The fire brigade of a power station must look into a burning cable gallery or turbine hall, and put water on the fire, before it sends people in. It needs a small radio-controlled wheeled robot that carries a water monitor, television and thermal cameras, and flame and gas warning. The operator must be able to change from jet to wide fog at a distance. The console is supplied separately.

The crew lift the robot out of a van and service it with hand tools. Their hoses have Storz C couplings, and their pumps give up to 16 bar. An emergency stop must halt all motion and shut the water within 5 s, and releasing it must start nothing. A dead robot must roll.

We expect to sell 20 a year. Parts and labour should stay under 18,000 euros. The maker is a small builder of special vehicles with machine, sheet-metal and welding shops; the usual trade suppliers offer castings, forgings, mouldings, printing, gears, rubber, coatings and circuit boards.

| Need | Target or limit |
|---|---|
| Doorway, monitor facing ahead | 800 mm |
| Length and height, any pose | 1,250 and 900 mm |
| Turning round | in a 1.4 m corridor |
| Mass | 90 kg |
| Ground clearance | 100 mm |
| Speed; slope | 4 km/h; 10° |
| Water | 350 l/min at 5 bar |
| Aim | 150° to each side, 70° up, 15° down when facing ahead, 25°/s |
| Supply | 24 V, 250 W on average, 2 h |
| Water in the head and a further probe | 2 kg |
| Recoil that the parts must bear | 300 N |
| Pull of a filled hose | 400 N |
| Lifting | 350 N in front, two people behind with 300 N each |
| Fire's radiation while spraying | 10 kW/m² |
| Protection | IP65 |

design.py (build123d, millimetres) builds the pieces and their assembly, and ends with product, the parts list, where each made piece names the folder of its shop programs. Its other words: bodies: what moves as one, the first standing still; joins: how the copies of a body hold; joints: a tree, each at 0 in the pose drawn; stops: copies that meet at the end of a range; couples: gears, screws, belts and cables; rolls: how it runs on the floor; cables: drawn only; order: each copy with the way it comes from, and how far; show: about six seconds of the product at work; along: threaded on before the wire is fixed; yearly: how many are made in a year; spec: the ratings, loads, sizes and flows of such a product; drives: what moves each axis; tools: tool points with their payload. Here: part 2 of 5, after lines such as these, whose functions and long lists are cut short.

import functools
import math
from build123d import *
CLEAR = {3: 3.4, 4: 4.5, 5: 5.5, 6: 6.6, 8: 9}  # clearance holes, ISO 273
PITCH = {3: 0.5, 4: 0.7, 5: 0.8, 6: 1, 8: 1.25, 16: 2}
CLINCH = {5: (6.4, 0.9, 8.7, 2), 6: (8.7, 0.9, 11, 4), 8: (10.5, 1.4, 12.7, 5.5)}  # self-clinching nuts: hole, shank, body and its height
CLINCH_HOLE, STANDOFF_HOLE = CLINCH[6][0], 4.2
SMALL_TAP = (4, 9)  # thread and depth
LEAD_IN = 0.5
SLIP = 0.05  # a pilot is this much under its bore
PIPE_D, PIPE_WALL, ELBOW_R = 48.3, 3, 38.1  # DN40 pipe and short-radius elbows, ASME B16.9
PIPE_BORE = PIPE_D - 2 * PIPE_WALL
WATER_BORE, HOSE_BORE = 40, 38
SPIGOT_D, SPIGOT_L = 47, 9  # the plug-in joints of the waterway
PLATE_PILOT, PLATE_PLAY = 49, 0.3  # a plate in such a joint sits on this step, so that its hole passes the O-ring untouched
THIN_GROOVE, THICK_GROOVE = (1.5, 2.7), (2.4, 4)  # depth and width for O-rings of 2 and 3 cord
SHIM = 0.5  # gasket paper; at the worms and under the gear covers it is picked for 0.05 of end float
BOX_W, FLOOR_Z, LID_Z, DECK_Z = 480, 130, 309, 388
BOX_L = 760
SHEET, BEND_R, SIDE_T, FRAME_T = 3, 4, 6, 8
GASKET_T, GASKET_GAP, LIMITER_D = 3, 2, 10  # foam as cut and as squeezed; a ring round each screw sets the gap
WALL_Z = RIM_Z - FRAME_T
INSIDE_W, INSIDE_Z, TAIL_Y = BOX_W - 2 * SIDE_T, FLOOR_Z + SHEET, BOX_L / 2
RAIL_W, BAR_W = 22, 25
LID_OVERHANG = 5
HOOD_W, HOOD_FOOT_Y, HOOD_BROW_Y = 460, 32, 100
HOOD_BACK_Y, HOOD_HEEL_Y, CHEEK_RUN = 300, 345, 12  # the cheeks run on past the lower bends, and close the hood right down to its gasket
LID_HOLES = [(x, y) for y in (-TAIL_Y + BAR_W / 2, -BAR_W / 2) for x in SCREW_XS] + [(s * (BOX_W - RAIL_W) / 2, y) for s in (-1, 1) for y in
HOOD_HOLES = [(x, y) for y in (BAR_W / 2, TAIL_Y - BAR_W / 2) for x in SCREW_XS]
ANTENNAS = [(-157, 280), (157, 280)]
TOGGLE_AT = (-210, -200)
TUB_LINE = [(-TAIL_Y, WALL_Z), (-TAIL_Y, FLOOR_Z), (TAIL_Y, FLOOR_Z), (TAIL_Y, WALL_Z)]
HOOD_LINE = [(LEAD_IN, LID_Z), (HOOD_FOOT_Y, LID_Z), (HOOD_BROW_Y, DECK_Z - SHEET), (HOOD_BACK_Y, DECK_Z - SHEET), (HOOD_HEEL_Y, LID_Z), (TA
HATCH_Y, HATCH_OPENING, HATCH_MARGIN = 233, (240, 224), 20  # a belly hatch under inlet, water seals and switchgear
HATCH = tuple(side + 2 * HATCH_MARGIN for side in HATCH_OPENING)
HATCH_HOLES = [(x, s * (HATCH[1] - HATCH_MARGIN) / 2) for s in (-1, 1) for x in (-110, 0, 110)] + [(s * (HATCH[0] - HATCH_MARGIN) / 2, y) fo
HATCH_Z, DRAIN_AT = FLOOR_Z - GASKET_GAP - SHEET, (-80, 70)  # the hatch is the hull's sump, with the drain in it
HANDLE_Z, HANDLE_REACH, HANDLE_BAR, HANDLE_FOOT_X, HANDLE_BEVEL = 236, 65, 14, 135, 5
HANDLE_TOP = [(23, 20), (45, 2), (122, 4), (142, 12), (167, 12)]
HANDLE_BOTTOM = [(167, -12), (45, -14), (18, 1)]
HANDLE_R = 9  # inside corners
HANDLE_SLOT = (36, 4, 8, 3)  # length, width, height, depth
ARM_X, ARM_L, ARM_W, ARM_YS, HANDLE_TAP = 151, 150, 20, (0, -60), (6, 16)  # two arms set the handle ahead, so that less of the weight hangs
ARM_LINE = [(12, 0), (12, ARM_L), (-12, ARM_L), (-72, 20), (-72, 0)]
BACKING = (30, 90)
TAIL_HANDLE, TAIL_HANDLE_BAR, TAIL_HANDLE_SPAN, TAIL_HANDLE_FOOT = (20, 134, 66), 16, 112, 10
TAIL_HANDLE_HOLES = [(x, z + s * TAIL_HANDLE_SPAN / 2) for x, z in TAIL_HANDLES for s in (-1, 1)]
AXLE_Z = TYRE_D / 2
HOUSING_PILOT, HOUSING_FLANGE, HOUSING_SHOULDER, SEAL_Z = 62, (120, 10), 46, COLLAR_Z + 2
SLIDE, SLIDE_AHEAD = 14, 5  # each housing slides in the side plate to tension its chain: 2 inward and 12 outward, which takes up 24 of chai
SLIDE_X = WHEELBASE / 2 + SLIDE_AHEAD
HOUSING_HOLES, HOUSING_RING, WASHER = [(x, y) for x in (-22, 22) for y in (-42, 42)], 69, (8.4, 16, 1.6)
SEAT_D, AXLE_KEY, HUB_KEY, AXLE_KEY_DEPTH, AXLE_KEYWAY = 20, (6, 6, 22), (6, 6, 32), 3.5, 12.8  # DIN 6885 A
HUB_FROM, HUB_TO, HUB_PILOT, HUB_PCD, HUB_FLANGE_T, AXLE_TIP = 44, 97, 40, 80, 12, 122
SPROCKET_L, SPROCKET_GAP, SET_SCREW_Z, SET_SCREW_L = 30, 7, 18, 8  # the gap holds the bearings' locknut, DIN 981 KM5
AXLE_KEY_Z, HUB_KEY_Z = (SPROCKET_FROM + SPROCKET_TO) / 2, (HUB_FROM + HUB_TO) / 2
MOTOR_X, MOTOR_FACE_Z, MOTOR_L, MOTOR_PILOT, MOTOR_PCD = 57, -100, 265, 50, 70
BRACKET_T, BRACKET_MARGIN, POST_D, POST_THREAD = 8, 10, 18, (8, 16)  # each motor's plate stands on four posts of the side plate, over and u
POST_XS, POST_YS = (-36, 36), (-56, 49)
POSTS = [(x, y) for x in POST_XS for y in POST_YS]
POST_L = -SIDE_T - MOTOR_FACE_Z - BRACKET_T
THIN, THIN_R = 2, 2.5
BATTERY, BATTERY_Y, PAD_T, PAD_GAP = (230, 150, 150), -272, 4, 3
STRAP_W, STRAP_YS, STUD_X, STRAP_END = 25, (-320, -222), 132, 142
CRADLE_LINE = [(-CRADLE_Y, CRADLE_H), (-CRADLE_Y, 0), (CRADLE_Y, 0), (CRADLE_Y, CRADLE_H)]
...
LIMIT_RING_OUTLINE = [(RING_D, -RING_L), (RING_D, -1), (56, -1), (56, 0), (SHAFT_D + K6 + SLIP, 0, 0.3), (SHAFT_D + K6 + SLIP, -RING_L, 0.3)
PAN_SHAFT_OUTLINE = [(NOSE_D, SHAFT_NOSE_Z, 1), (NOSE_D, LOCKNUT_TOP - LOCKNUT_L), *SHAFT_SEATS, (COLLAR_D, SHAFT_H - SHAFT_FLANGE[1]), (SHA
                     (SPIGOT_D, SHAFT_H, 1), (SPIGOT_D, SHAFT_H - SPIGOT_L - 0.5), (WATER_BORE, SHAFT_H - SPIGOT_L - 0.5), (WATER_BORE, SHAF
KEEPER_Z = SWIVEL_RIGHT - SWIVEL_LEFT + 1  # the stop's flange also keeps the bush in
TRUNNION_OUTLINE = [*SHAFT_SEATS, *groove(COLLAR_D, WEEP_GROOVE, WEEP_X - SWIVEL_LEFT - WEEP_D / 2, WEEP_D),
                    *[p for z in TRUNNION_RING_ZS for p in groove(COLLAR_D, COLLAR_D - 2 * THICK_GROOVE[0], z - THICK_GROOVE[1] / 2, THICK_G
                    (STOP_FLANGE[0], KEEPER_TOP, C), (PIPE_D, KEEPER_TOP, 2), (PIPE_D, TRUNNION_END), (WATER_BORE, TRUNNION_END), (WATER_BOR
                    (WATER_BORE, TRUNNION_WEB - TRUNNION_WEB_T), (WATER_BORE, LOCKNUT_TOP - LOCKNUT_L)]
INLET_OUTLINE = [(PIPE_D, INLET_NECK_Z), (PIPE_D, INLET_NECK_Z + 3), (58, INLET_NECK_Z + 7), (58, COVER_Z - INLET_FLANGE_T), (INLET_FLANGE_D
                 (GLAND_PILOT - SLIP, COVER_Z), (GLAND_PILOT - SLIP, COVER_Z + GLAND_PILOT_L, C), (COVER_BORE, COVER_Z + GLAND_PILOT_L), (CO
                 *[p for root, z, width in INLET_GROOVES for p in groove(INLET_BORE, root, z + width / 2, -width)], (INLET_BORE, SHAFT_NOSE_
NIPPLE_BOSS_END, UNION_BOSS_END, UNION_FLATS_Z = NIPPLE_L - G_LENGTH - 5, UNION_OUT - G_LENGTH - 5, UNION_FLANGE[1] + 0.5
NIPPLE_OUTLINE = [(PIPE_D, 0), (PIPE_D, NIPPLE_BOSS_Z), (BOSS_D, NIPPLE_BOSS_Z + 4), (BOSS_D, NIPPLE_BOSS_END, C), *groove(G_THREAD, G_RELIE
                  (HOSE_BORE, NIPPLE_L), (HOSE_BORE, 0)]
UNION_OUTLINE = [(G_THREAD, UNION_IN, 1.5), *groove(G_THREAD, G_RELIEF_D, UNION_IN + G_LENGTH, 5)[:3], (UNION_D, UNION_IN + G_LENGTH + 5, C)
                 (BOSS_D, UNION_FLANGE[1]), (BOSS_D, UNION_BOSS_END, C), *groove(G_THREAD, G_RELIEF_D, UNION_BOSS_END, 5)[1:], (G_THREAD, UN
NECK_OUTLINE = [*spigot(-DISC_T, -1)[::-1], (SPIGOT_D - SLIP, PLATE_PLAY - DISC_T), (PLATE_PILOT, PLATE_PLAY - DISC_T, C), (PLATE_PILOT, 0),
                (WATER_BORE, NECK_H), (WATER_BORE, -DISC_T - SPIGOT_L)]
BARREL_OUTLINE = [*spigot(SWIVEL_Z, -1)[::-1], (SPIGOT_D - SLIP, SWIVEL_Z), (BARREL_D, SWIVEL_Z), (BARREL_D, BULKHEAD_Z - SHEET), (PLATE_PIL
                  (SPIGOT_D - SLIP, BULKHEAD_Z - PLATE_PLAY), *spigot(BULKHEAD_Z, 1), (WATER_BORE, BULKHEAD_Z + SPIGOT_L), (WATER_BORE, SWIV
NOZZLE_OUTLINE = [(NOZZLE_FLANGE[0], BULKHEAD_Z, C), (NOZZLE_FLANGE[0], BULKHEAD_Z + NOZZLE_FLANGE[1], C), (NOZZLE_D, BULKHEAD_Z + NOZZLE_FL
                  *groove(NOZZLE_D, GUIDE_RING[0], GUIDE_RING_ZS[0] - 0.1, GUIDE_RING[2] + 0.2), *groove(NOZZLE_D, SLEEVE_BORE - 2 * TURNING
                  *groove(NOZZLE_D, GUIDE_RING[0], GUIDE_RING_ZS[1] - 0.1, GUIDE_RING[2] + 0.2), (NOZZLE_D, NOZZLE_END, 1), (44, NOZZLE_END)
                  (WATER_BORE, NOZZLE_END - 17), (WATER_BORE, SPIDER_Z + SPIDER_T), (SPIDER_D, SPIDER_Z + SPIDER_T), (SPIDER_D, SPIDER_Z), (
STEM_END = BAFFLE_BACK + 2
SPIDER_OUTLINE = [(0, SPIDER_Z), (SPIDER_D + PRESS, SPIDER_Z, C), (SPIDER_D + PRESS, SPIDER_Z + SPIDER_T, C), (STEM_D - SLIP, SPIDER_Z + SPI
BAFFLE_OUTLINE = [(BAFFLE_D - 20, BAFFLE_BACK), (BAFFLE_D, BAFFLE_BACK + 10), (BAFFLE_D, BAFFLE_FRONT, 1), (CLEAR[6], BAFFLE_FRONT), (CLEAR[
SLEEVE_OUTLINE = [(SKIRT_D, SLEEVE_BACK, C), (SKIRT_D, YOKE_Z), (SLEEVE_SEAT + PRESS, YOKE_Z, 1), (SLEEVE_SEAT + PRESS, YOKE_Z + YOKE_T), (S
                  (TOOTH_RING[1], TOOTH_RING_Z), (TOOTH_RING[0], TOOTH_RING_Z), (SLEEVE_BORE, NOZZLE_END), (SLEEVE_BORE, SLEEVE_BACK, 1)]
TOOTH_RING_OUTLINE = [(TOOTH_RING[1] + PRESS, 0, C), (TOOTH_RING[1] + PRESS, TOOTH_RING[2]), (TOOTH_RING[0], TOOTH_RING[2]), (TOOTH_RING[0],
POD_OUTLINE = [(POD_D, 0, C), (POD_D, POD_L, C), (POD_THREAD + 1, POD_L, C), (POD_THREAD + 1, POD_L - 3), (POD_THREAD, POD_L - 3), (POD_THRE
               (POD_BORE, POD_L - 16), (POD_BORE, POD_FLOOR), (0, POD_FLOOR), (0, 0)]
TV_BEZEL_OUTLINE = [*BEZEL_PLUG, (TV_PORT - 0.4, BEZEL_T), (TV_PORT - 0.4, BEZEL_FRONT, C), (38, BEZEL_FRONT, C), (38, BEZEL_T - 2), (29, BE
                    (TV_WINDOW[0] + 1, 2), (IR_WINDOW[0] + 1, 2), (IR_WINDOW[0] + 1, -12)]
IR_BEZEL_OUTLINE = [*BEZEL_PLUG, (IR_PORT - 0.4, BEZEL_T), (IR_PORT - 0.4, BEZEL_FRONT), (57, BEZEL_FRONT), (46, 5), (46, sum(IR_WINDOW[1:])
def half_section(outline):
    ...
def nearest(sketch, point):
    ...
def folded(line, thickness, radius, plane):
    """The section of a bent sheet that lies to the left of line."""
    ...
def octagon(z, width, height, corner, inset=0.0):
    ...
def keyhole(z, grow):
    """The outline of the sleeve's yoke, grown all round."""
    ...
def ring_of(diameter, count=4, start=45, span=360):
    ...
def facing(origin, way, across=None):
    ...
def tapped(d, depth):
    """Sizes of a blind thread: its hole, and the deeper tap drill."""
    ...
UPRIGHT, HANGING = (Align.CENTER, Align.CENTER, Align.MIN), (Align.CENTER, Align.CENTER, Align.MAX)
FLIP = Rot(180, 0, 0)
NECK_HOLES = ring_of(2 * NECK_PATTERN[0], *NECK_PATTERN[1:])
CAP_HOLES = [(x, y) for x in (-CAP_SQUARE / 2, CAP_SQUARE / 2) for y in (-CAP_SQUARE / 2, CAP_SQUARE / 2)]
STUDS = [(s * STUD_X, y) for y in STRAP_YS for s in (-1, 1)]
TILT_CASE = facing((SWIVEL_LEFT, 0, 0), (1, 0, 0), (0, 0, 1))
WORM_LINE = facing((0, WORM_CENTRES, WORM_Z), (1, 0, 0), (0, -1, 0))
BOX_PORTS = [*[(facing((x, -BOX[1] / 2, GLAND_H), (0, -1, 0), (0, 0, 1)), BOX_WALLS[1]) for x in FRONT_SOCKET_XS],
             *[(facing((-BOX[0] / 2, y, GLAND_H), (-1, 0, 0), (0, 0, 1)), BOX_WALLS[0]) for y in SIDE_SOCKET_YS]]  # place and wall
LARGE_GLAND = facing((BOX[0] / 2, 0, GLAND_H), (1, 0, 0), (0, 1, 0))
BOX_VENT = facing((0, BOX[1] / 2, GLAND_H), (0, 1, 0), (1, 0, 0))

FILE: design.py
def on_tail(at, inside=False):
    """A place on the tail panel, z pointing away from the sheet."""
    return facing((at[0], TAIL_Y - SHEET * inside, at[1]), (0, -1 if inside else 1, 0), (1, 0, 0))


UNION_HOLES = [(x, INLET_Z + z) for x, z in ring_of(UNION_PCD)]
ISOLATOR_NUTS = [(ISOLATOR_AT[0] + x, ISOLATOR_AT[1] + z) for x, z in ISOLATOR_HOLES]
SWITCH_PORT = facing((0, -COVER_D / 2, SWITCH_Z), (0, -1, 0))
LEAK_PORT = facing((-INLET_FLANGE_D / 2, 0, LEAK_Z), (-1, 0, 0))
PRESSURE_PORT = facing((-BOSS_FLATS / 2, 0, SENSOR_PORT[2]), (-1, 0, 0))
STOP_PORT = TILT_CASE * Rot(0, 0, STOP_ANGLE) * Pos(STOP_R, 0, SWIVEL_RIGHT - SWIVEL_LEFT)
LANCE_PORT = facing((LANCE_AT[0], SWIVEL_TOP, LANCE_AT[1]), (0, 1, 0))
SLIP_RING = Pos(0, PAN_Y, SLIP_Z)


# ================================================================ chassis
def make_tub():
    with BuildPart() as part:
        extrude(folded(TUB_LINE, SHEET, BEND_R, Plane.YZ), INSIDE_W / 2, both=True)
        with BuildSketch(Plane.XY.offset(FLOOR_Z)):
            with Locations(STUDS):
                Circle(3)
            with Locations(MOUNTS):
                Circle(CLEAR[6] / 2)
            with Locations((0, HATCH_Y)):
                RectangleRounded(*HATCH_OPENING, 10)
                with Locations(HATCH_HOLES):
                    Circle(CLINCH_HOLE / 2)
        extrude(amount=SHEET, mode=Mode.SUBTRACT)
        with BuildSketch(Plane.XZ.offset(TAIL_Y)):
            with Locations([(s * ARM_X, HANDLE_Z + y) for s in (-1, 1) for y in ARM_YS]):
                Circle(CLEAR[6] / 2)
            with Locations(FUSE_STUDS):  # flush studs, which vanish under the paint
                Circle(2.5)
        extrude(amount=-SHEET, mode=Mode.SUBTRACT)
        with BuildSketch(Plane.XZ.offset(-TAIL_Y)):  # the tail panel
            for places, d in (([(0, INLET_Z)], UNION_D + 2 * UNION_FLOAT + 1), (UNION_HOLES + TAIL_HANDLE_HOLES, CLINCH_HOLE), (PANEL_DEVICES, PANEL_THREAD + 0.5), ([VENT_AT, LEAK_AT], 12.5),
                              ([ISOLATOR_AT], ISOLATOR_BODY[0] + 2), (ISOLATOR_NUTS, CLINCH[5][0]), (EAR_HOLES + RELAY_HOLES, CLEAR[5])):
                with Locations(places):
                    Circle(d / 2)
        extrude(amount=SHEET, mode=Mode.SUBTRACT)
    return part.part


def make_hatch():
    with BuildPart() as part:
        with BuildSketch():
            RectangleRounded(*HATCH, HATCH_MARGIN)
        extrude(amount=SHEET)
        with Locations(HATCH_HOLES):
            Hole(CLEAR[6] / 2)
        with Locations(DRAIN_AT):
            Hole(12.5 / 2)
    return part.part


def make_hatch_gasket():
    with BuildPart() as part:
        with BuildSketch():
            RectangleRounded(*HATCH, HATCH_MARGIN)
            RectangleRounded(*HATCH_OPENING, 10, mode=Mode.SUBTRACT)
        extrude(amount=GASKET_T)
        with Locations(HATCH_HOLES):
            Hole(LIMITER_D / 2)
    return part.part


def oval(d, x=0.0, z=0.0):
    """A circle of diameter d, drawn out by the housing's slide."""
    with BuildSketch(Plane.XY.offset(z)) as sketch:
        with Locations((x, 0)):
            SlotCenterToCenter(SLIDE, d)
    return sketch.sketch


def make_side_plate():
    depth, width = THIN_GROOVE
    with BuildPart() as part:
        with BuildSketch() as outline:
            with Locations((0, (FLOOR_Z + WALL_Z) / 2 - AXLE_Z)):
                Rectangle(BOX_L, WALL_Z - FLOOR_Z)
            fillet(outline.vertices().group_by(Axis.Y)[0], BEND_R + SHEET)
        extrude(amount=-SIDE_T)
        for x in (-SLIDE_X, SLIDE_X):
            extrude(oval(HOUSING_PILOT, x), -SIDE_T, mode=Mode.SUBTRACT)
            chamfer([edge for edge in part.edges(Select.LAST) if abs(edge.center().Z) < 0.01], LEAD_IN)
            extrude(oval(HOUSING_RING + width, x) - oval(HOUSING_RING - width, x), -depth, mode=Mode.SUBTRACT)
            with Locations([(x + a, b) for a, b in HOUSING_HOLES]):
                Hole(CLINCH[8][0] / 2)
        with Locations([(MOTOR_X + x, y) for x, y in POSTS]):
            Hole(CLEAR[8] / 2)
    return part.part


def rim_outline(plane):
    """The top frame's outline, with the openings under lid and hood."""
    with BuildSketch(plane) as sketch:
        Rectangle(BOX_W, BOX_L)
        with GridLocations(0, TAIL_Y, 1, 2):
            RectangleRounded(BOX_W - 2 * RAIL_W, TAIL_Y - 2 * BAR_W, 10, mode=Mode.SUBTRACT)
    return sketch.sketch


def make_top_frame():
    with BuildPart() as part:
        extrude(rim_outline(Plane.XY), FRAME_T)
        with Locations(LID_HOLES + HOOD_HOLES):
            Hole(5 / 2)
    return part.part


def make_deck_gasket():
    with BuildPart() as part:
        extrude(rim_outline(Plane.XY), GASKET_T)
        with Locations(LID_HOLES + HOOD_HOLES):
            Hole(LIMITER_D / 2)
    return part.part


def make_cross_member():
    width, height, wall = MEMBER
    with BuildPart() as part:
        Box(INSIDE_W, width, height, align=UPRIGHT)
        with Locations((0, 0, wall)):
            Box(INSIDE_W, width - 2 * wall, height, align=UPRIGHT, mode=Mode.SUBTRACT)
        with Locations([(x, 0) for x in BRIDGE_XS]):
            Hole(CLINCH_HOLE / 2)
        with Locations([facing((s * GUIDE_SCREW_X, width / 2, WALL_Z - GUIDE_SCREW_Z), (0, 1, 0)) for s in (-1, 1)]):
            Hole(4 / 2, wall + 1)
    return part.part


def make_cable_guide():  # each cable snaps through a slot into a hole that grips it, clear of the chains
    with BuildPart() as part:
        with BuildSketch():
            with Locations((sum(GUIDE_XS) / 2, sum(GUIDE_ZS) / 2)):
                RectangleRounded(GUIDE_XS[1] - GUIDE_XS[0], GUIDE_ZS[1] - GUIDE_ZS[0], 4)
            for x, z, d in GUIDED.values():
                with Locations((x, z)):
                    Circle(d / 2, mode=Mode.SUBTRACT)
                    Rectangle(0.75 * d, 12, align=(Align.CENTER, Align.MAX if z == LOW_RUN else Align.MIN), mode=Mode.SUBTRACT)
        extrude(amount=GUIDE_T)
        with Locations([(s * GUIDE_SCREW_X, GUIDE_SCREW_Z) for s in (-1, 1)]):
            Hole(CLEAR[4] / 2)
    return part.part


def make_lid():
    with BuildPart() as part:
        with BuildSketch():
            with Locations((0, -LEAD_IN)):
                RectangleRounded(BOX_W + 2 * LID_OVERHANG, TAIL_Y + LID_OVERHANG - LEAD_IN, 3, align=(Align.CENTER, Align.MAX))
        extrude(amount=SHEET)
        with Locations(LID_HOLES):
            Hole(CLEAR[5] / 2)
        with Locations(TOGGLE_AT):
            Hole(6.2 / 2)
    return part.part


def make_hood():
    with BuildPart() as part:
        extrude(folded(HOOD_LINE, SHEET, BEND_R, Plane.YZ), HOOD_W / 2 - SHEET, both=True)
        with Locations(HOOD_HOLES):
            Hole(CLEAR[5] / 2)
        with Locations((0, PAN_Y)):
            Hole(DECK_HOLE / 2)
        with Locations(ANTENNAS):
            Hole(10.5 / 2)
    return part.part


def make_hood_cheek():  # it covers the hood's edge, and is welded to it all along
    line = [(HOOD_FOOT_Y - CHEEK_RUN, LID_Z), *HOOD_LINE[1:5], (HOOD_HEEL_Y + CHEEK_RUN, LID_Z)]
    with BuildPart() as part:
        with BuildSketch() as outline:
            Polygon(*HOOD_LINE[4:0:-1], align=None)
            fillet(outline.vertices().group_by(Axis.Y)[-1], BEND_R)
            add(folded(line, SHEET, BEND_R, Plane.XY))
            with Locations(line[0]):
                Rectangle(line[-1][0] - line[0][0], SHEET, align=Align.MIN)
            make_face(outline.face().outer_wire().edges())
        extrude(amount=SHEET, dir=(0, 0, 1))
    return part.part


def handle_outline():
    half = HANDLE_BOTTOM[::-1] + HANDLE_TOP[::-1]
    with BuildSketch() as sketch:
        Polygon(*half, *[(-x, y) for x, y in half[::-1]], align=None)
        fillet([nearest(sketch, (s * x, y)) for s in (-1, 1) for x, y in (*HANDLE_TOP[1:3], HANDLE_BOTTOM[2])], HANDLE_R)
        fillet([nearest(sketch, (s * x, y)) for s in (-1, 1) for x, y in (HANDLE_TOP[0], *HANDLE_TOP[3:], *HANDLE_BOTTOM[:2])], HANDLE_BEVEL + 1)
    return sketch.sketch


def make_handle():
    length, width, height, depth = HANDLE_SLOT
    with BuildPart() as part:
        extrude(handle_outline(), HANDLE_REACH)
        chamfer(part.edges().group_by(Axis.Z)[-1], HANDLE_BEVEL)
        Box(2 * HANDLE_FOOT_X, 60, HANDLE_REACH - HANDLE_BAR, align=UPRIGHT, mode=Mode.SUBTRACT)
        with BuildSketch(Plane.XY.offset(HANDLE_REACH)):
            with Locations((0, height + width / 2)):
                SlotOverall(length, width)
        extrude(amount=-depth, mode=Mode.SUBTRACT)
    return part.part


def make_handle_arm():  # welded to the handle's foot
    with BuildPart() as part:
        with BuildSketch(Plane.YZ):
            Polygon(*ARM_LINE, align=None)
        extrude(amount=ARM_W / 2, both=True)
        with Locations([(0, y) for y in ARM_YS]):
            for radius, depth in tapped(*HANDLE_TAP):
                Hole(radius, depth)
    return part.part


def make_backing_plate():
    with BuildPart() as part:
        with BuildSketch():
            RectangleRounded(*BACKING, 4)
        extrude(amount=SHEET)
        with GridLocations(0, ARM_YS[0] - ARM_YS[1], 1, 2):
            Hole(CLEAR[6] / 2)
    return part.part


def make_battery_cradle():
    with BuildPart() as part:
        extrude(folded(CRADLE_LINE, THIN, THIN_R, Plane.YZ), STRAP_END, both=True)
        with Locations([(x, y - BATTERY_Y) for x, y in STUDS]):
            Hole(CLEAR[6] / 2)
    return part.part


def make_battery_pad():
    with BuildPart() as part:
        Box(BATTERY[0] - 4, BATTERY[1] - 4, PAD_T, align=UPRIGHT)
    return part.part


def make_battery_strap():
    with BuildPart() as part:
        extrude(folded(STRAP_LINE, SHEET, BEND_R, Plane.XZ), STRAP_W / 2, both=True)
        with GridLocations(2 * STUD_X, 0, 2, 1):
            Hole(CLEAR[6] / 2)
    return part.part


def make_electronics_tray():
    with BuildPart() as part:
        extrude(folded(TRAY_LINE, THIN, THIN_R, Plane.XZ.offset(-TRAY_LEG_Y)), TRAY_LEG_Y - TRAY_FRONT, dir=(0, -1, 0))
        with Locations((0, (TRAY_LEG_Y + TRAY_BACK) / 2, TRAY_Z)):
            Box(2 * (TRAY_LEG_X - 8), TRAY_BACK - TRAY_LEG_Y, THIN, align=UPRIGHT)
        for places, d in ((MOUNTS, CLEAR[6]), (TRAY_HOLES, CLEAR[4]), ([(BOARD_AT[0] + x, BOARD_AT[1] + y) for x, y in BOARD_HOLES], STANDOFF_HOLE)):
            with Locations(places):
                Hole(d / 2)
    return part.part


def make_motor_bracket():
    with BuildPart() as part:
        with BuildSketch():
            with Locations((0, sum(POST_YS) / 2)):
                RectangleRounded(*[b - a + 2 * BRACKET_MARGIN for a, b in (POST_XS, POST_YS)], BRACKET_MARGIN)
        extrude(amount=BRACKET_T)
        Hole(MOTOR_PILOT / 2 + 0.15)
        with Locations(ring_of(MOTOR_PCD)):
            Hole(CLEAR[6] / 2)
        with Locations(POSTS):
            Hole(CLEAR[8] / 2)
    return part.part


def make_motor_post():
    with BuildPart() as part:
        revolve(half_section(POST_OUTLINE), Axis.Z)
        with Locations((0, 0, 0), (0, 0, POST_L)):
            for radius, depth in tapped(*POST_THREAD):
                Hole(radius, depth)
    return part.part

def make_pan_bridge():
    with BuildPart() as part:
        extrude(folded(BRIDGE_LINE, BRIDGE_T, BRIDGE_R, Plane.YZ), BRIDGE_W / 2, both=True)
        with Locations((0, 0, PAN_CASE_Z)):
            Hole(LIP_D / 2)
            with Locations(TIE_HOLES):
                Hole(CLINCH[5][0] / 2)
            with Locations(DOWELS):
                Hole(DOWEL[0] / 2 + SLIP)
            with Locations(SLIP_STUDS):
                Hole(5 / 2)
        with Locations([(x, s * MEMBER_Y, BRIDGE_Z) for x in BRIDGE_XS for s in (-1, 1)]):
            Hole(CLEAR[6] / 2)
    return part.part


# ================================================================ axles
def key_slot(key, radius, z):
    """The outline of a parallel key, on the plane x = radius."""
    with BuildSketch(Plane.YZ.offset(radius)) as sketch:
        with Locations((0, z)):
            SlotOverall(key[2], key[0], rotation=90)
    return sketch.sketch


def make_axle_housing():
    with BuildPart() as part:
        revolve(half_section(HOUSING_OUTLINE), Axis.Z)
        with BuildSketch():
            with Locations(HOUSING_HOLES):
                SlotCenterToCenter(SLIDE, CLEAR[8])
        extrude(amount=HOUSING_FLANGE[1], mode=Mode.SUBTRACT)
    return part.part


def make_stub_axle():
    with BuildPart() as part:
        revolve(half_section(AXLE_OUTLINE), Axis.Z)
        for key, z in ((AXLE_KEY, AXLE_KEY_Z), (HUB_KEY, HUB_KEY_Z)):
            extrude(key_slot(key, SEAT_D / 2 - AXLE_KEY_DEPTH, z), key[1], mode=Mode.SUBTRACT)
    return part.part


def make_bearing_spacer():
    with BuildPart() as part:
        revolve(half_section(SPACER_OUTLINE), Axis.Z)
    return part.part


def make_wheel_hub():
    with BuildPart() as part:
        revolve(half_section(HUB_OUTLINE), Axis.Z)
        Box(AXLE_KEYWAY, AXLE_KEY[0], HUB_TO, align=(Align.MIN, Align.CENTER, Align.MIN), mode=Mode.SUBTRACT)
        with Locations(ring_of(HUB_PCD)):
            Hole(8 / 2)
    return part.part


# ================================================================ worm drive, packed with grease
def make_gear_case():
    with BuildPart() as part:
        with BuildSketch():
            Polygon(*CASE_OUTLINE, align=None)
        extrude(amount=CASE_Z)
        revolve(half_section([(0, CASE_Z), (CAVITY_D + 2 * C, CASE_Z), (CAVITY_D, CASE_Z + C), (CAVITY_D, WHEEL_TOP), (MAIN_BORE + 2 * C, WHEEL_TOP), (MAIN_BORE, WHEEL_TOP + C), (MAIN_BORE, SHOULDER_Z),
                              (MAIN_SEAL[1], SHOULDER_Z), (MAIN_SEAL[1], LIP_Z), (LIP_D, LIP_Z), (LIP_D, -C), (LIP_D + 2 * C, 0), (0, 0)]), Axis.Z, mode=Mode.SUBTRACT)
        with Locations(TIE_HOLES):
            Hole(CLEAR[5] / 2)
        with Locations(DOWELS):
            Hole(DOWEL[0] / 2, DOWEL_DEPTH)
            Hole(DOWEL[0] / 2 - 0.1, DOWEL_DEPTH + 2)
        with Locations(WORM_LINE * Pos(0, 0, CASE_X), WORM_LINE * FLIP * Pos(0, 0, CASE_X)):
            CounterSinkHole(WORM_HOUSING / 2, WORM_HOUSING / 2 + C, CASE_X + 1, 90)
            with Locations(CAP_HOLES):
                for radius, depth in tapped(*SMALL_TAP):
                    Hole(radius, depth)
    return part.part


def make_gear_cover():
    with BuildPart() as part:
        revolve(half_section(COVER_OUTLINE), Axis.Z)
        with Locations(TIE_HOLES):
            Hole(CLEAR[5] / 2)
        with Locations([(*at, COVER_Z) for at in GLAND_HOLES]):
            for radius, depth in tapped(*GLAND_TAP):
                Hole(radius, depth)
        with Locations(SWITCH_PORT):
            Hole(5 / 2, COVER_D / 4)
    return part.part


def make_cover_shim():
    with BuildPart() as part:
        Cylinder(COVER_D / 2 + 1, SHIM, align=UPRIGHT)
        Hole(CAVITY_D / 2 + C)
        with Locations(TIE_HOLES):
            Hole(CLEAR[5] / 2)
    return part.part


def limit_ports(angles):
    return [Rot(0, 0, angle) * facing((RING_D / 2, 0, SWITCH_Z - RING_TOP), (1, 0, 0)) for angle in angles]


def limit_ring(angles):
    with BuildPart() as part:
        revolve(half_section(LIMIT_RING_OUTLINE), Axis.Z)
        with Locations(limit_ports(angles)):
            Hole(NOTCH_D / 2, RING_L)
        Box(RING_KEYWAY, RING_KEY[0], RING_L, align=(Align.MIN, Align.CENTER, Align.MAX), mode=Mode.SUBTRACT)
    return part.part


def make_pan_limit_ring():
    return limit_ring(PAN_NOTCHES)


def make_tilt_limit_ring():
    return limit_ring(TILT_NOTCHES)


def tooth_gap(height):
    """The gap that the worm's thread rolls out of its wheel, at this height off the worm's axis."""
    r, worm_r = WHEEL_PITCH_D / 2, WORM_PITCH_D / 2

    def thread_flank(out, side):  # out: from the wheel's pitch circle toward the worm
        at = math.hypot(worm_r - out, height)
        return WORM_LEAD * math.asin(height / at) / (2 * math.pi) + side * (WORM_LEAD / 4 + BACKLASH / 2 + (worm_r - at) * math.tan(math.radians(20)))

    def mate(out, side):
        reach = out * 0.02 / (thread_flank(out + 0.01, side) - thread_flank(out - 0.01, side))
        return Vector(r + out, -reach).rotate(Axis.Z, math.degrees((thread_flank(out, side) + reach) / r))

    root, tip = worm_r - math.sqrt((worm_r + 1.25 * MODULE) ** 2 - height ** 2), 1.4 * MODULE
    flanks = [[mate(out, side) for out in (root + 0.25 * MODULE, (root + tip) / 2, tip)] for side in (-1, 1)]
    feet = [flank[0] - Vector(0.35 * MODULE, 0) for flank in flanks]
    with BuildSketch(Plane.XY.offset(WORM_Z + height)) as sketch:
        with BuildLine():
            for flank in flanks:
                ThreePointArc(*flank)
            Polyline(flanks[0][0], *feet, flanks[1][0])
            Line(flanks[0][-1], flanks[1][-1])
        make_face()
    return sketch.sketch


def make_worm_wheel():  # throated, so that its teeth wrap the worm and bear along a line
    with BuildPart() as gap:
        loft([tooth_gap(k * (FACE_W / 2 + 0.2) / 2) for k in range(-2, 3)])
    with BuildPart() as part:
        revolve(half_section(WHEEL_OUTLINE), Axis.Z)
        with Locations((0, 0, WORM_Z)):
            Torus(WORM_CENTRES, WORM_PITCH_D / 2 - MODULE, mode=Mode.SUBTRACT)
        with PolarLocations(0, WHEEL_TEETH, 180 / WHEEL_TEETH):
            add(gap.part, mode=Mode.SUBTRACT)
        Box(MAIN_KEYWAY, MAIN_KEY[0], -COVER_Z, align=(Align.MIN, Align.CENTER, Align.MAX), mode=Mode.SUBTRACT)
    return part.part


WORM_GAP = WORM_LEAD / 2 - 2.5 * MODULE * math.tan(math.radians(20))  # the width of the thread's groove at its root


def make_worm():
    out = WORM_D / 2 + 0.5
    wide = WORM_GAP / 2 + (out - WORM_ROOT / 2) * math.tan(math.radians(20))
    with BuildPart() as turn:
        with BuildSketch(Plane.XZ):
            Polygon((WORM_ROOT / 2, -WORM_GAP / 2), (out, -wide), (out, wide), (WORM_ROOT / 2, WORM_GAP / 2), align=None)
        with BuildLine():
            Helix(WORM_LEAD, WORM_LEAD, WORM_PITCH_D / 2)
        sweep(is_frenet=True)
    with BuildPart() as part:
        revolve(half_section(WORM_OUTLINE), Axis.Z)
        for k in range(-5, 5):
            with Locations((0, 0, k * WORM_LEAD)):
                add(turn.part, mode=Mode.SUBTRACT)
        with Locations((0, 0, WORM_END)):
            Box(WORM_BORE / 2 + 1, WORM_KEY, WORM_KEY_L, align=(Align.MIN, Align.CENTER, Align.MAX), mode=Mode.SUBTRACT)
    return part.part


def make_worm_cap():
    with BuildPart() as part:
        revolve(half_section(CAP_OUTLINE), Axis.Z)
        with Locations(CAP_HOLES):
            Hole(CLEAR[4] / 2)
    return part.part


def make_worm_gasket():
    with BuildPart() as part:
        Cylinder(CAP_D / 2, SHIM, align=UPRIGHT)
        Hole(WORM_BEARING[1] / 2 + C)
        with Locations(CAP_HOLES):
            Hole(CLEAR[4] / 2)
    return part.part


def make_motor_adapter():
    with BuildPart() as part:
        revolve(half_section(ADAPTER_OUTLINE), Axis.Z)
        with Locations(CAP_HOLES):
            Hole(CLEAR[4] / 2)
        with Locations([Pos(at) * FLIP for at in ring_of(GEARMOTOR_PCD, start=0)]):
            CounterBoreHole(CLEAR[3] / 2, ADAPTER_SINK[0] / 2, ADAPTER_SINK[1])
    return part.part


def make_locknut():
    with BuildPart() as part:
        revolve(half_section(LOCKNUT_OUTLINE), Axis.Z)
        with Locations(ring_of(SPANNER_PCD, 2, 0)):
            Hole(SPANNER_HOLE / 2)
    return part.part


def make_tilt_cap():
    with BuildPart() as part:
        Cylinder(COVER_D / 2 + 1, SHEET, align=UPRIGHT)
        with Locations(TIE_HOLES):
            Hole(CLEAR[5] / 2)
    return part.part


def make_cap_gasket():
    with BuildPart() as part:
        Cylinder(COVER_D / 2 + 1, SHIM, align=UPRIGHT)
        Hole(GLAND_PILOT / 2 + 1)
        with Locations(TIE_HOLES):
            Hole(CLEAR[5] / 2)
    return part.part


# ================================================================ waterway
SHAFT_KEYS = [(MAIN_KEY, WORM_Z, MAIN_KEY_DEPTH), (RING_KEY, RING_KEY_Z, RING_KEY_DEPTH)]  # key, place, depth


def make_pan_shaft():
    with BuildPart() as part:
        revolve(half_section(PAN_SHAFT_OUTLINE), Axis.Z)
        for key, z, depth in SHAFT_KEYS:
            extrude(key_slot(key, SHAFT_D / 2 - depth, z), key[1], mode=Mode.SUBTRACT)
        with Locations(NECK_HOLES):
            Hole(6 / 2)
    return part.part


def stop_sector():
    """The way of the stop pin through the trunnion's flange; the pin meets its flanks at the ends of tilt."""
    def flank(radius, tilt, side):
        return Vector(math.sqrt(radius ** 2 - STOP_PIN[0] ** 2 / 4), side * STOP_PIN[0] / 2).rotate(Axis.Z, STOP_ANGLE - tilt)

    arcs = [[flank(radius, TILT_STOPS[1], -1), Vector(radius, 0).rotate(Axis.Z, STOP_ANGLE - sum(TILT_STOPS) / 2), flank(radius, TILT_STOPS[0], 1)] for radius in SECTOR_RS]
    with BuildSketch(Plane.XY.offset(KEEPER_Z)) as sketch:
        with BuildLine():
            for arc in arcs:
                ThreePointArc(*arc)
            for end in (0, -1):
                Line(arcs[0][end], arcs[1][end])
        make_face()
        fillet(sketch.vertices(), SECTOR_FILLET)
    return sketch.sketch


def make_trunnion():
    with BuildPart() as part:
        revolve(half_section(TRUNNION_OUTLINE), Axis.Z)
        for key, z, depth in SHAFT_KEYS:
            extrude(key_slot(key, SHAFT_D / 2 - depth, z), key[1], mode=Mode.SUBTRACT)
        extrude(stop_sector(), STOP_FLANGE[1], dir=(0, 0, 1), mode=Mode.SUBTRACT)
        with Locations([facing((0, 0, -SWIVEL_LEFT), way) for way in ((1, 0, 0), (0, 1, 0))]):
            Hole(WINDOW_D / 2)
    return part.part


def make_inlet_gland():  # welded to its elbow and nipple in a jig
    with BuildPart() as part:
        revolve(half_section(INLET_OUTLINE), Axis.Z)
        with Locations(GLAND_HOLES):
            Hole(CLEAR[5] / 2)
        with Locations(TIE_HOLES):
            Hole(HEAD_ROOM / 2)
        with Locations(LEAK_PORT):
            Hole(LEAK_TAP[0] / 2, LEAK_TAP[1])
            Hole((LEAK_TAP[0] - PITCH[5]) / 2, (INLET_FLANGE_D - LEAK_GROOVE[0]) / 2 + C)
    return part.part


def make_inlet_nipple():
    with BuildPart() as part:
        revolve(half_section(NIPPLE_OUTLINE), Axis.Z)
        with Locations(PRESSURE_PORT):
            Box(NIPPLE_L, NIPPLE_L, BOSS_D - BOSS_FLATS, align=UPRIGHT, mode=Mode.SUBTRACT)
            Hole(SENSOR_PORT[0] / 2, PIPE_D / 4)
    return part.part


def make_inlet_union():
    with BuildPart() as part:
        revolve(half_section(UNION_OUTLINE), Axis.Z)
        with Locations([(s * BOSS_D / 2, 0, UNION_FLATS_Z) for s in (-1, 1)]):
            Box(BOSS_D - BOSS_FLATS, BOSS_D, UNION_OUT, align=UPRIGHT, mode=Mode.SUBTRACT)
        with Locations(ring_of(UNION_PCD)):
            Hole(3 + UNION_FLOAT)
    return part.part


def make_union_gasket():
    with BuildPart() as part:
        Cylinder(UNION_FLANGE[0] / 2, SHIM, align=UPRIGHT)
        Hole(UNION_D / 2 + UNION_FLOAT + C)
        with Locations(ring_of(UNION_PCD)):
            Hole(CLEAR[6] / 2)
    return part.part


def make_neck_disc():
    with BuildPart() as part:
        Cylinder(DISC_D / 2, DISC_T, align=UPRIGHT)
        Hole((PLATE_PILOT + PLATE_PLAY) / 2)
        with Locations(NECK_HOLES):
            Hole(CLEAR[6] / 2)
        with Locations((0, DISC_SOCKET_Y)):
            Hole(16.3 / 2)
    return part.part


def make_neck_flange():
    with BuildPart() as part:
        revolve(half_section(NECK_OUTLINE), Axis.Z)
        with Locations(NECK_HOLES):
            Hole(CLEAR[6] / 2)
    return part.part


def make_cross_pipe():
    with BuildPart() as part:
        Cylinder(PIPE_D / 2, CROSS_L, align=UPRIGHT)
        Hole(PIPE_BORE / 2)
    return part.part


def make_riser_pipe():
    with BuildPart() as part:
        Cylinder(PIPE_D / 2, RISER_L, align=UPRIGHT)
        Hole(PIPE_BORE / 2)
    return part.part


SWIVEL_TIES = [(TILT_CASE * Pos(at)).position for at in TIE_HOLES]
SWIVEL_POSTS = [(x, SWIVEL_TOP, BOX_AT - y) for x, y in BOARD_HOLES]


def make_swivel_block():
    along = lambda x: Plane((x, 0, 0), x_dir=(0, 0, -1), z_dir=(1, 0, 0))
    with BuildPart() as part:
        with BuildSketch(along(SWIVEL_LEFT)):
            Polygon(*SWIVEL_OUTLINE, align=None)
        extrude(amount=SWIVEL_RIGHT - SWIVEL_LEFT)
        with Locations(along(SWIVEL_LEFT)):
            Cylinder((LIP_D - SLIP) / 2, SWIVEL_PILOT_L, align=HANGING)
        chamfer(part.edges().group_by(Axis.X)[0], C)
        with Locations(along(SWIVEL_RIGHT)):
            Hole(SWIVEL_BORE / 2)
            CounterSinkHole(BUSH_BORE / 2, BUSH_BORE / 2 + C, BUSH[1], 90)
        with Locations(along(0)):
            Cylinder(GALLERY[0] / 2, GALLERY[1], mode=Mode.SUBTRACT)
        with Locations(along(-GALLERY[1] / 2)):
            Cone(SWIVEL_BORE / 2, SWIVEL_BORE / 2 + RING_LEAD_IN, RING_LEAD_IN, align=HANGING, mode=Mode.SUBTRACT)
        with Locations((0, 0, SWIVEL_Z)):
            Hole(WATER_BORE / 2, SWIVEL_Z)
            CounterSinkHole(SPIGOT_D / 2, SPIGOT_D / 2 + 1, SPIGOT_L + 0.5, 90)
        with Locations(facing((WEEP_X, SWIVEL_BOTTOM, 0), (0, -1, 0))):
            Hole(WEEP_D / 2, -SWIVEL_BOTTOM)
        with Locations(STOP_PORT):
            Hole(STOP_PIN[0] / 2, STOP_PIN_DEPTH)
            Hole(STOP_PIN[0] / 2 - 0.1, STOP_PIN_DEPTH + 2)
        with Locations(LANCE_PORT):
            Hole(LANCE[0] / 2, LANCE_THREAD_L + 2)
            Hole((LANCE[0] - LANCE_PITCH) / 2, SWIVEL_TOP)
        for places, way, d, depth in (([(*at, SWIVEL_Z) for at in ring_of(TIE_PCD, start=0)], (0, 0, 1), *OUTLET_TAP), (SWIVEL_TIES, (-1, 0, 0), *TIE_TAP), (SWIVEL_POSTS, (0, 1, 0), *POST_TAP),
                                      ([(*at, -SWIVEL_Z) for at in GRIP_HOLES], (0, 0, -1), *GRIP_TAP)):
            with Locations([facing(at, way) for at in places]):
                for radius, deep in tapped(d, depth):
                    Hole(radius, deep)
    return part.part


def make_spray_lance():
    with BuildPart() as part:
        Cylinder(LANCE[0] / 2, LANCE[2], align=UPRIGHT)
        Hole(LANCE[1] / 2)
    return part.part


def make_barrel():
    with BuildPart() as part:
        revolve(half_section(BARREL_OUTLINE), Axis.Z)
    return part.part


def make_nozzle_body():
    with BuildPart() as part:
        revolve(half_section(NOZZLE_OUTLINE), Axis.Z)
        with Locations(ring_of(TIE_PCD, start=0)):
            Hole(CLEAR[6] / 2)
    return part.part


def make_baffle_stem():
    radius, width, angle = SPIDER_WINDOW
    with BuildPart() as part:
        revolve(half_section(SPIDER_OUTLINE), Axis.Z)
        with BuildSketch(Plane.XY.offset(SPIDER_Z)):
            for k in range(3):
                with BuildLine(mode=Mode.PRIVATE) as middle:
                    CenterArc((0, 0), radius, 120 * k, angle)
                SlotArc(middle.edge(), width)
        extrude(amount=SPIDER_T, dir=(0, 0, 1), mode=Mode.SUBTRACT)
        with Locations((0, 0, STEM_END)):
            for radius, depth in tapped(6, STEM_THREAD_L):
                Hole(radius, depth)
    return part.part


def make_baffle():
    radius, count, d, depth = BAFFLE_HOLES
    with BuildPart() as part:
        revolve(half_section(BAFFLE_OUTLINE), Axis.Z)
        with Locations([(*at, BAFFLE_FRONT) for at in ring_of(2 * radius, count, 0)]):
            Hole(d / 2, depth)
    return part.part


def make_pattern_sleeve():
    with BuildPart() as part:
        revolve(half_section(SLEEVE_OUTLINE), Axis.Z)
    return part.part

def make_tooth_ring():
    with BuildPart() as part:
        revolve(half_section(TOOTH_RING_OUTLINE), Axis.Z)
        with Locations((0, 0, TOOTH_RING[2])):
            with PolarLocations(sum(TOOTH_RING[:2]) / 4, TEETH):
                Box(12, TOOTH_GAP, TOOTH_H, align=HANGING, mode=Mode.SUBTRACT)
    return part.part


def make_sleeve_yoke():
    with BuildPart() as part:
        extrude(keyhole(0, 0), YOKE_T)
        with Locations((0, 0, YOKE_T)):
            CounterSinkHole(SLEEVE_SEAT / 2, SLEEVE_SEAT / 2 + C, counter_sink_angle=90)
            with Locations(EAR_AT):
                CounterBoreHole(CLEAR[6] / 2, EAR_RECESS[0] / 2, EAR_RECESS[1])
    return part.part


# ================================================================ head
def make_bulkhead():
    with BuildPart() as part:
        extrude(octagon(0, *BULKHEAD), SHEET)
        with BuildSketch():
            for x, y, width, height in BULKHEAD_WINDOWS:
                with Locations((x, y)):
                    RectangleRounded(width, height, 8)
            with Locations(TV_AT, IR_AT):
                SlotOverall(*POD_SLOT)
            with Locations(Pos(EAR_AT) * Rot(0, 0, LEAD_SLOT[2]) * Pos(LEAD_SLOT[0] / 2, 0)):
                SlotCenterToCenter(*LEAD_SLOT[:2])
        extrude(amount=SHEET, mode=Mode.SUBTRACT)
        for places, d in (([(0, 0)], PLATE_PILOT + PLATE_PLAY), (ring_of(TIE_PCD, start=0), CLEAR[6]), ([GROMMET_AT], GROMMET_HOLE), ([(a + x, b + y) for a, b in (TV_AT, IR_AT) for x, y in POD_HOLES], CLEAR[4]),
                          ([FLAME_AT], FLAME_THREAD[0] + 0.5), ([(SWIVEL_LEFT + WORM_Z, -WORM_CENTRES)], GEARMOTOR_D + 4), (FACE_POSTS, CLEAR[4]), ([(EAR_AT[0] + x, EAR_AT[1] + y) for x, y in ACTUATOR_HOLES], CLEAR[3])):
            with Locations(places):
                Hole(d / 2)
    return part.part


PORTS = [(TV_AT, TV_PORT), (IR_AT, IR_PORT), (FLAME_AT, FLAME_PORT)]
DOTS = [(at[0] + x, at[1] + y) for at, d in PORTS for x, y in ring_of(d + 2 * DOT_MARGIN, PORT_DOTS, 0) if math.hypot(at[0] + x, at[1] + y) > YOKE_D / 2 + YOKE_GAP + DOT_D]


def make_faceplate():
    with BuildPart() as part:
        extrude(octagon(0, *FACE), FACE_T)
        extrude(keyhole(0, YOKE_GAP), FACE_T, mode=Mode.SUBTRACT)
        for places, d in (*[([at], d) for at, d in PORTS], (DOTS, DOT_D), (GRILLE, GRILLE_D), ([SOUND_HOLE_AT], SOUND_HOLE_D), ([GRILLE_AT], 4)):
            with Locations(places):
                Hole(d / 2)
    return part.part


FACE_POST_L = FACE_Z - BULKHEAD_Z


def make_face_post():
    with BuildPart() as part:
        extrude(hexagon(FACE_POST_FLATS), FACE_POST_L)
        with Locations((0, 0, 0), (0, 0, FACE_POST_L)):
            for radius, depth in tapped(*FACE_POST_TAP):
                Hole(radius, depth)
    return part.part


def make_grip_bracket():
    with BuildPart() as part:
        with BuildSketch():
            Polygon(GRIP_AT, *GRIP_HOLES[::-1], align=None)
            offset(amount=GRIP_D / 2)
            with Locations(GRIP_AT):
                Circle(GRIP_HOLE / 2, mode=Mode.SUBTRACT)
                Rectangle(GRIP_SLOT, GRIP_D, rotation=GRIP_FORK, align=(Align.CENTER, Align.MAX), mode=Mode.SUBTRACT)
        extrude(amount=GRIP_T)
        with Locations(GRIP_HOLES):
            Hole(CLEAR[5] / 2)
    return part.part


@functools.cache
def head_shroud():
    """Both shells as one: the faceted skin with its seam, lugs, and the grooves by which it sits on faceplate and bulkhead. It is a cover, and carries nothing."""
    front, rib = SHELL_ROWS[0], BULKHEAD_Z - SHEET / 2
    with BuildPart() as room:
        loft([octagon(*row, SHELL_WALL) for row in SHELL_ROWS])
        loft([octagon(*SHELL_ROWS[-1], SHELL_WALL), octagon(SHELL_TAIL[0] + SHELL_WALL, *SHELL_TAIL[1:], 1.5)], ruled=True)
        split(bisect_by=Plane.XY.offset(front[0] - FRAME_DEPTH), keep=Keep.BOTTOM)
        with BuildSketch(Plane.XY.offset(rib)):
            Rectangle(2 * BULKHEAD[0], 2 * BULKHEAD[1])
            add(octagon(0, *BULKHEAD, 4), mode=Mode.SUBTRACT)
        extrude(amount=SHEET + 1.5, both=True, mode=Mode.SUBTRACT)
    plates = [(FACE_Z, FACE_T, FACE), (BULKHEAD_Z - SHEET, SHEET, BULKHEAD)]
    with BuildPart() as grooves:
        for z, thickness, outline in plates:
            extrude(octagon(z - SHELL_PLAY, *outline, -SHELL_PLAY), thickness + 2 * SHELL_PLAY)
        with BuildSketch():
            with GridLocations(2 * CRUSH_X, 0, 2, 1):
                Rectangle(CRUSH_W, 2 * BULKHEAD[1])
            with GridLocations(0, 2 * CRUSH_Y, 1, 2):
                Rectangle(2 * BULKHEAD[0], CRUSH_W)
        extrude(amount=front[0], mode=Mode.SUBTRACT)
        for z, thickness, outline in plates:
            extrude(octagon(z, *outline), thickness)
    with BuildPart() as part:
        loft([octagon(*row) for row in SHELL_ROWS])
        loft([octagon(*SHELL_ROWS[-1]), octagon(*SHELL_TAIL)], ruled=True)
        with BuildSketch(Plane.XZ):
            with BuildLine():
                edge = [(width / 2 + SEAM[0], z) for z, width, _, _ in SHELL_ROWS[:-1]]
                edge[0] = (edge[0][0] - 1, edge[0][1] - 4)
                Spline(*edge)
                Spline(*[(-x, z) for x, z in edge])
                for x, z in (edge[0], edge[-1]):
                    Line((x, z), (-x, z))
            make_face()
        extrude(amount=SEAM[1], both=True)
        with BuildSketch(Plane.XZ):
            for x, z in LUGS[1::2]:
                with Locations((0, z)):
                    SlotCenterToCenter(2 * x, LUG_D)
        extrude(amount=LUG_H, both=True)
        add(room.part, mode=Mode.SUBTRACT)
        extrude(octagon(front[0] + 1, *front[1:], FRAME_W), -FRAME_DEPTH - 2, mode=Mode.SUBTRACT)
        add(grooves.part, mode=Mode.SUBTRACT)
        with Locations([facing((x, 0, z), (0, 1, 0)) for x, z in LUGS]):
            Hole(CLEAR[5] / 2, LUG_H + 1)
        with Locations((NOTCH_X, 0, NOTCH_Z)):  # the way of the riser
            Box(200, 300, 100, align=(Align.MIN, Align.CENTER, Align.MAX), mode=Mode.SUBTRACT)
        with Locations(Pos(RISER_X, 0, 0) * Rot(TILT_STOPS[0] - RISER_ANGLE, 0, 0)):
            Cylinder(PIPE_D / 2 + RISER_ROOM, RISER_L + 2 * ELBOW_R, align=HANGING, mode=Mode.SUBTRACT)
        with BuildSketch(Plane.XZ.offset(70)):
            Polygon(*BELLY_NOTCH, align=None)
        extrude(amount=60, dir=(0, -1, 0), mode=Mode.SUBTRACT)
    return part.part


def make_upper_shell():
    with BuildPart() as part:
        add(head_shroud())
        split(bisect_by=Plane.ZX, keep=Keep.TOP)
        with Locations(LANCE_PORT):
            Cylinder(SPRAY_HOLE / 2, LANCE[2], align=UPRIGHT, mode=Mode.SUBTRACT)
    return part.part


def make_lower_shell():
    with BuildPart() as part:
        add(head_shroud())
        split(bisect_by=Plane.ZX, keep=Keep.BOTTOM)
    return part.part


def make_camera_pod():
    with BuildPart() as part:
        revolve(half_section(POD_OUTLINE), Axis.Z)
        Hole(12 / 2, POD_FLOOR + 1)
        with Locations(CAMERA_HOLES):
            Hole(CLEAR[4] / 2, POD_FLOOR + 1)
        with Locations(POD_HOLES):
            for radius, depth in tapped(*POD_TAP):
                Hole(radius, depth)
    return part.part


def make_tv_bezel():
    with BuildPart() as part:
        revolve(half_section(TV_BEZEL_OUTLINE), Axis.Z)
    return part.part


def make_thermal_bezel():
    with BuildPart() as part:
        revolve(half_section(IR_BEZEL_OUTLINE), Axis.Z)
    return part.part


def rebate(z, inset=0.0):
    """The outline of the head box's rebate, in which its gasket lies."""
    with BuildSketch(Plane.XY.offset(z)) as sketch:
        RectangleRounded(*[side + 2 * (REBATE_W - inset) for side in BOX_POCKET], BOX_R + REBATE_W - inset)
    return sketch.sketch


def make_head_box():
    with BuildPart() as part:
        with BuildSketch():
            RectangleRounded(*BOX[:2], BOX_CORNER)
        extrude(amount=BOX[2])
        with BuildSketch(Plane.XY.offset(BOX_FLOOR)):
            RectangleRounded(*BOX_POCKET, BOX_R)
        extrude(amount=BOX[2], mode=Mode.SUBTRACT)
        extrude(rebate(BOX[2]), -REBATE_H, mode=Mode.SUBTRACT)
        with Locations(BOARD_HOLES):
            Hole(CLEAR[3] / 2)
        with Locations([(*at, BOX[2]) for at in BOX_HOLES]):
            for radius, depth in tapped(*SMALL_TAP):
                Hole(radius, depth)
        with Locations([port for port, _ in BOX_PORTS]):
            Hole(SOCKET_HOLE / 2, 12)
        with Locations(BOX_VENT):
            Hole(12 / 2, 12)
        with Locations(LARGE_GLAND):
            Hole(16 / 2, 12)
    return part.part


def make_box_lid():
    with BuildPart() as part:
        with BuildSketch():
            RectangleRounded(BOX[0] + 3, BOX[1] + 3, BOX_CORNER)
        extrude(amount=SHEET)
        with Locations(BOX_HOLES):
            Hole(CLEAR[4] / 2)
    return part.part


def make_box_gasket():
    with BuildPart() as part:
        with BuildSketch():
            add(rebate(0, 0.2))
            RectangleRounded(*BOX_POCKET, BOX_R, mode=Mode.SUBTRACT)
        extrude(amount=BOX_GASKET_T)
    return part.part


def make_control_board():
    with BuildPart() as part:
        with BuildSketch():
            RectangleRounded(*BOARD, BOARD_R)
        extrude(amount=BOARD_T)
        with Locations(BOARD_HOLES):
            Hole(3.2 / 2)
    return part.part


# ================================================================ bought parts
SOCKET_HEAD = {3: (5.5, 2.5), 4: (7, 3), 5: (8.5, 4), 6: (10, 5), 8: (13, 6)}  # ISO 4762: head, key
BUTTON_HEAD = {3: (5.7, 1.65, 2), 4: (7.6, 2.2, 2.5), 5: (9.5, 2.75, 3), 6: (10.5, 3.3, 4), 8: (14, 4.4, 5)}  # ISO 7380: head, height, key
LOCKNUTS = {5: (8, 4.7, 6.2), 6: (10, 5.2, 7), 16: (24, 14.8, 19.6)}  # ISO 7040: flats, hexagon, height


def hexagon(flats, z=0.0):
    with BuildSketch(Plane.XY.offset(z)) as sketch:
        RegularPolygon(flats / 2, 6, major_radius=False)
    return sketch.sketch


@functools.cache
def make_cap_screw(d, length):
    head, key = SOCKET_HEAD[d]
    with BuildPart() as part:
        revolve(half_section([(0, -length), (d, -length, d / 10), (d, 0), (head, 0), (head, d, d / 12), (0, d)]), Axis.Z)
        extrude(hexagon(key, d), -0.55 * d, mode=Mode.SUBTRACT)
    return part.part


@functools.cache
def make_button_screw(d, length):
    head, height, key = BUTTON_HEAD[d]
    with BuildPart() as part:
        revolve(half_section([(0, -length), (d, -length, d / 10), (d, 0), (head, 0), (head, 0.15 * height), (0.8 * head, 0.65 * height), (0.45 * head, height), (0, height)]), Axis.Z)
        extrude(hexagon(key, height), -0.6 * height, mode=Mode.SUBTRACT)
    return part.part


def make_wheel_bolt():
    with BuildPart() as part:
        Cylinder(4, 16, align=HANGING)
        extrude(hexagon(13), 5.3)
    return part.part


def make_set_screw(d=6):
    with BuildPart() as part:
        Cylinder(d / 2, SET_SCREW_L, align=HANGING)
        extrude(hexagon(d / 2), -d / 2, mode=Mode.SUBTRACT)
    return part.part


@functools.cache
def make_nylon_nut(d):
    flats, hexagon_h, height = LOCKNUTS[d]
    with BuildPart() as part:
        extrude(hexagon(flats), hexagon_h)
        revolve(half_section([(d, hexagon_h), (0.94 * flats, hexagon_h), (0.8 * flats, height), (d, height)]), Axis.Z)
        Hole(d / 2)
    return part.part


@functools.cache
def make_thin_nut(d, flats, height):
    with BuildPart() as part:
        extrude(hexagon(flats), height)
        Hole(d / 2)
    return part.part


def make_dome_nut():
    with BuildPart() as part:
        extrude(hexagon(10), 4.8)
        Cylinder(4.75, 12, align=UPRIGHT)
        fillet(part.edges().sort_by(Axis.Z)[-1], 4.5)
        Hole(3, 7.2)
    return part.part


@functools.cache
def make_ring(bore, outside, width):
    """A washer, bush, seal or window."""
    with BuildPart() as part:
        Cylinder(outside / 2, width, align=UPRIGHT)
        if bore:
            Hole(bore / 2)
    return part.part


@functools.cache
def make_race(bore, outside, width):
    """One ring of a ball bearing."""
    with BuildPart() as part:
        revolve(half_section([(outside, 0, 0.3), (outside, width, 0.3), (bore, width, 0.3), (bore, 0, 0.3)]), Axis.Z)
    return part.part


@functools.cache
def make_o_ring(bore, cord):
    with BuildPart() as part:
        Torus((bore + cord) / 2, cord / 2)
    return part.part


def make_oval_ring():  # an O-ring of 2 cord, as it lies in the side plate's groove
    path = oval(HOUSING_RING).wire()
    with BuildPart() as part:
        with BuildSketch(Plane(path @ 0, z_dir=path % 0)):
            Circle(1)
        sweep(path=path)
    return part.part


@functools.cache
def make_clinch_nut(d=6):
    hole, shank, body, height = CLINCH[d]
    with BuildPart() as part:
        revolve(half_section([(hole, -shank), (hole, 0), (body, 0), (body, height), (d, height), (d, -shank)]), Axis.Z)
    return part.part


def make_bearing_nut():  # DIN 981 KM5
    with BuildPart() as part:
        revolve(half_section([(38, 0, C), (38, SPROCKET_GAP - 2), (32, SPROCKET_GAP), (AXLE_THREAD[0], SPROCKET_GAP), (AXLE_THREAD[0], 0)]), Axis.Z)
        with PolarLocations(19, 4):
            Box(4, 5, SPROCKET_GAP, align=UPRIGHT, mode=Mode.SUBTRACT)
    return part.part


def make_dowel(d, length):
    with BuildPart() as part:
        revolve(half_section([(0, 0), (d, 0, d / 10), (d, length, d / 10), (0, length)]), Axis.Z)
    return part.part


def make_tail_handle():
    width, length, reach = TAIL_HANDLE
    with BuildPart() as part:
        with BuildSketch(Plane.YZ) as outline:
            Rectangle(length, reach, align=(Align.CENTER, Align.MIN))
            fillet(outline.vertices().group_by(Axis.Y)[-1], 24)
            Rectangle(2 * TAIL_HANDLE_SPAN - length, reach - TAIL_HANDLE_BAR, align=(Align.CENTER, Align.MIN), mode=Mode.SUBTRACT)
            fillet(outline.vertices().filter_by_position(Axis.Y, reach - TAIL_HANDLE_BAR - 1, reach - TAIL_HANDLE_BAR + 1), 10)
        extrude(amount=width / 2, both=True)
        with Locations([(0, s * TAIL_HANDLE_SPAN / 2, reach) for s in (-1, 1)]):
            CounterBoreHole(CLEAR[6] / 2, 6, reach - TAIL_HANDLE_FOOT)
    return part.part


def make_key(key):
    with BuildPart() as part:
        extrude(key_slot(key, 0, 0), key[1])
    return part.part


@functools.cache
def make_gland(d, flats, dome, height, cable):
    with BuildPart() as part:
        revolve(half_section([(d, -8), (d, 5.5), (dome, 5.5), (dome, height - 5), (d - 0.5, height), (0, height), (0, -8)]), Axis.Z)
        extrude(hexagon(flats), 3.5)
        Hole(cable / 2)
    return part.part


def make_v_ring():  # as stretched on the neck disc, from a free bore of 135; its lip takes up 1.5 each way of the deck's height
    with BuildPart() as part:
        revolve(half_section([(DISC_D - 0.4, 0), (DISC_D + 11, -GASKET_GAP - 0.3), (DISC_D + 13, -GASKET_GAP - 0.3), (DISC_D + 4, 1), (DISC_D + 13, 1), (DISC_D + 13, DISC_T), (DISC_D - 0.4, DISC_T)]), Axis.Z)
    return part.part


def make_grommet(bore, hole, panel):  # slit, so that it goes round a lead that has its plug on
    with BuildPart() as part:
        revolve(half_section([(hole + 4, -2, C), *groove(hole + 4, hole, 0, panel), (hole + 4, panel + 2, C), (bore, panel + 2), (bore, -2)]), Axis.Z)
        Box(hole, 0.2, 3 * panel + 4, align=(Align.MIN, Align.CENTER, Align.CENTER), mode=Mode.SUBTRACT)
    return part.part


SOCKET_H, PLUG_H = 11, 48
SLIP_SCREWS = [Rot(0, 0, angle) * facing((SLIP_HUB[0] / 2, 0, SLIP_SCREW_Z), (1, 0, 0)) for angle in (0, 90)]


def make_slip_stator():  # the brush plate, with its feet and the box from which its leads run
    low, high, _ = SLIP_RING_ZS
    with BuildPart() as part:
        with BuildSketch(Plane.XY.offset(low)):
            Circle(SLIP_RING_D / 2)
            with Locations(SLIP_INLET):
                RectangleRounded(*SLIP_LEAD_BOX, 3)
        extrude(amount=high - low)
        with BuildSketch():
            for at in SLIP_STUDS:
                SlotCenterPoint(0.9 * Vector(at), at, SLIP_FOOT[0])
        extrude(amount=SLIP_FOOT[1])
        Hole(SLIP_HUB[0] / 2 + 0.05)
        with Locations(SLIP_STUDS):
            Hole(CLEAR[5] / 2)
    return part.part


def make_slip_rotor():  # the ring plate, with the hub that is set on the pan shaft
    (low, gap, high), (hub, top) = SLIP_RING_ZS, SLIP_HUB
    with BuildPart() as part:
        revolve(half_section([(hub, low), (hub, gap + 0.2), (SLIP_RING_D, gap + 0.2), (SLIP_RING_D, high, C), (hub, high), (hub, top, C), (COLLAR_D + SLIP, top, C), (COLLAR_D + SLIP, low, C)]), Axis.Z)
        with Locations((*SLIP_OUTLET, high)):
            Box(14, 12, 6, align=UPRIGHT)
        with Locations(SLIP_SCREWS):
            Hole(4 / 2, SET_SCREW_L + 1)
    return part.part


def make_neck_socket():  # fitted from behind, on the leads of the slip ring's rotor
    with BuildPart() as part:
        revolve(half_section([(0, -DISC_T - 4), (19, -DISC_T - 4), (19, -DISC_T), (16, -DISC_T), (16, SOCKET_H), (0, SOCKET_H)]), Axis.Z)
    return part.part


def make_lead_socket():  # fitted from inside, with its lead and the board's plug on it
    with BuildPart() as part:
        Cylinder(LEAD_FLANGE[0] / 2, LEAD_FLANGE[1], align=HANGING)
        Cylinder(LEAD_SOCKET[0] / 2, LEAD_SOCKET[1], align=UPRIGHT)
    return part.part


def make_pod_socket():  # screwed into the pod's floor, with its lead and the camera's plug on it
    with BuildPart() as part:
        Cylinder(12 / 2, 8, align=HANGING)
        extrude(hexagon(15), 4)
        Cylinder(LEAD_SOCKET[0] / 2, POD_SOCKET_L, align=UPRIGHT)
    return part.part


def make_lead_plug():
    d, length, grip = LEAD_PLUG
    with BuildPart() as part:
        revolve(half_section([(LEAD_SOCKET[0], 0), (d, 0, C), (d, 9, C), (d - 1.5, 9), (d - 1.5, length - 7), (6.5, length), (0, length), (0, grip), (LEAD_SOCKET[0], grip)]), Axis.Z)
    return part.part
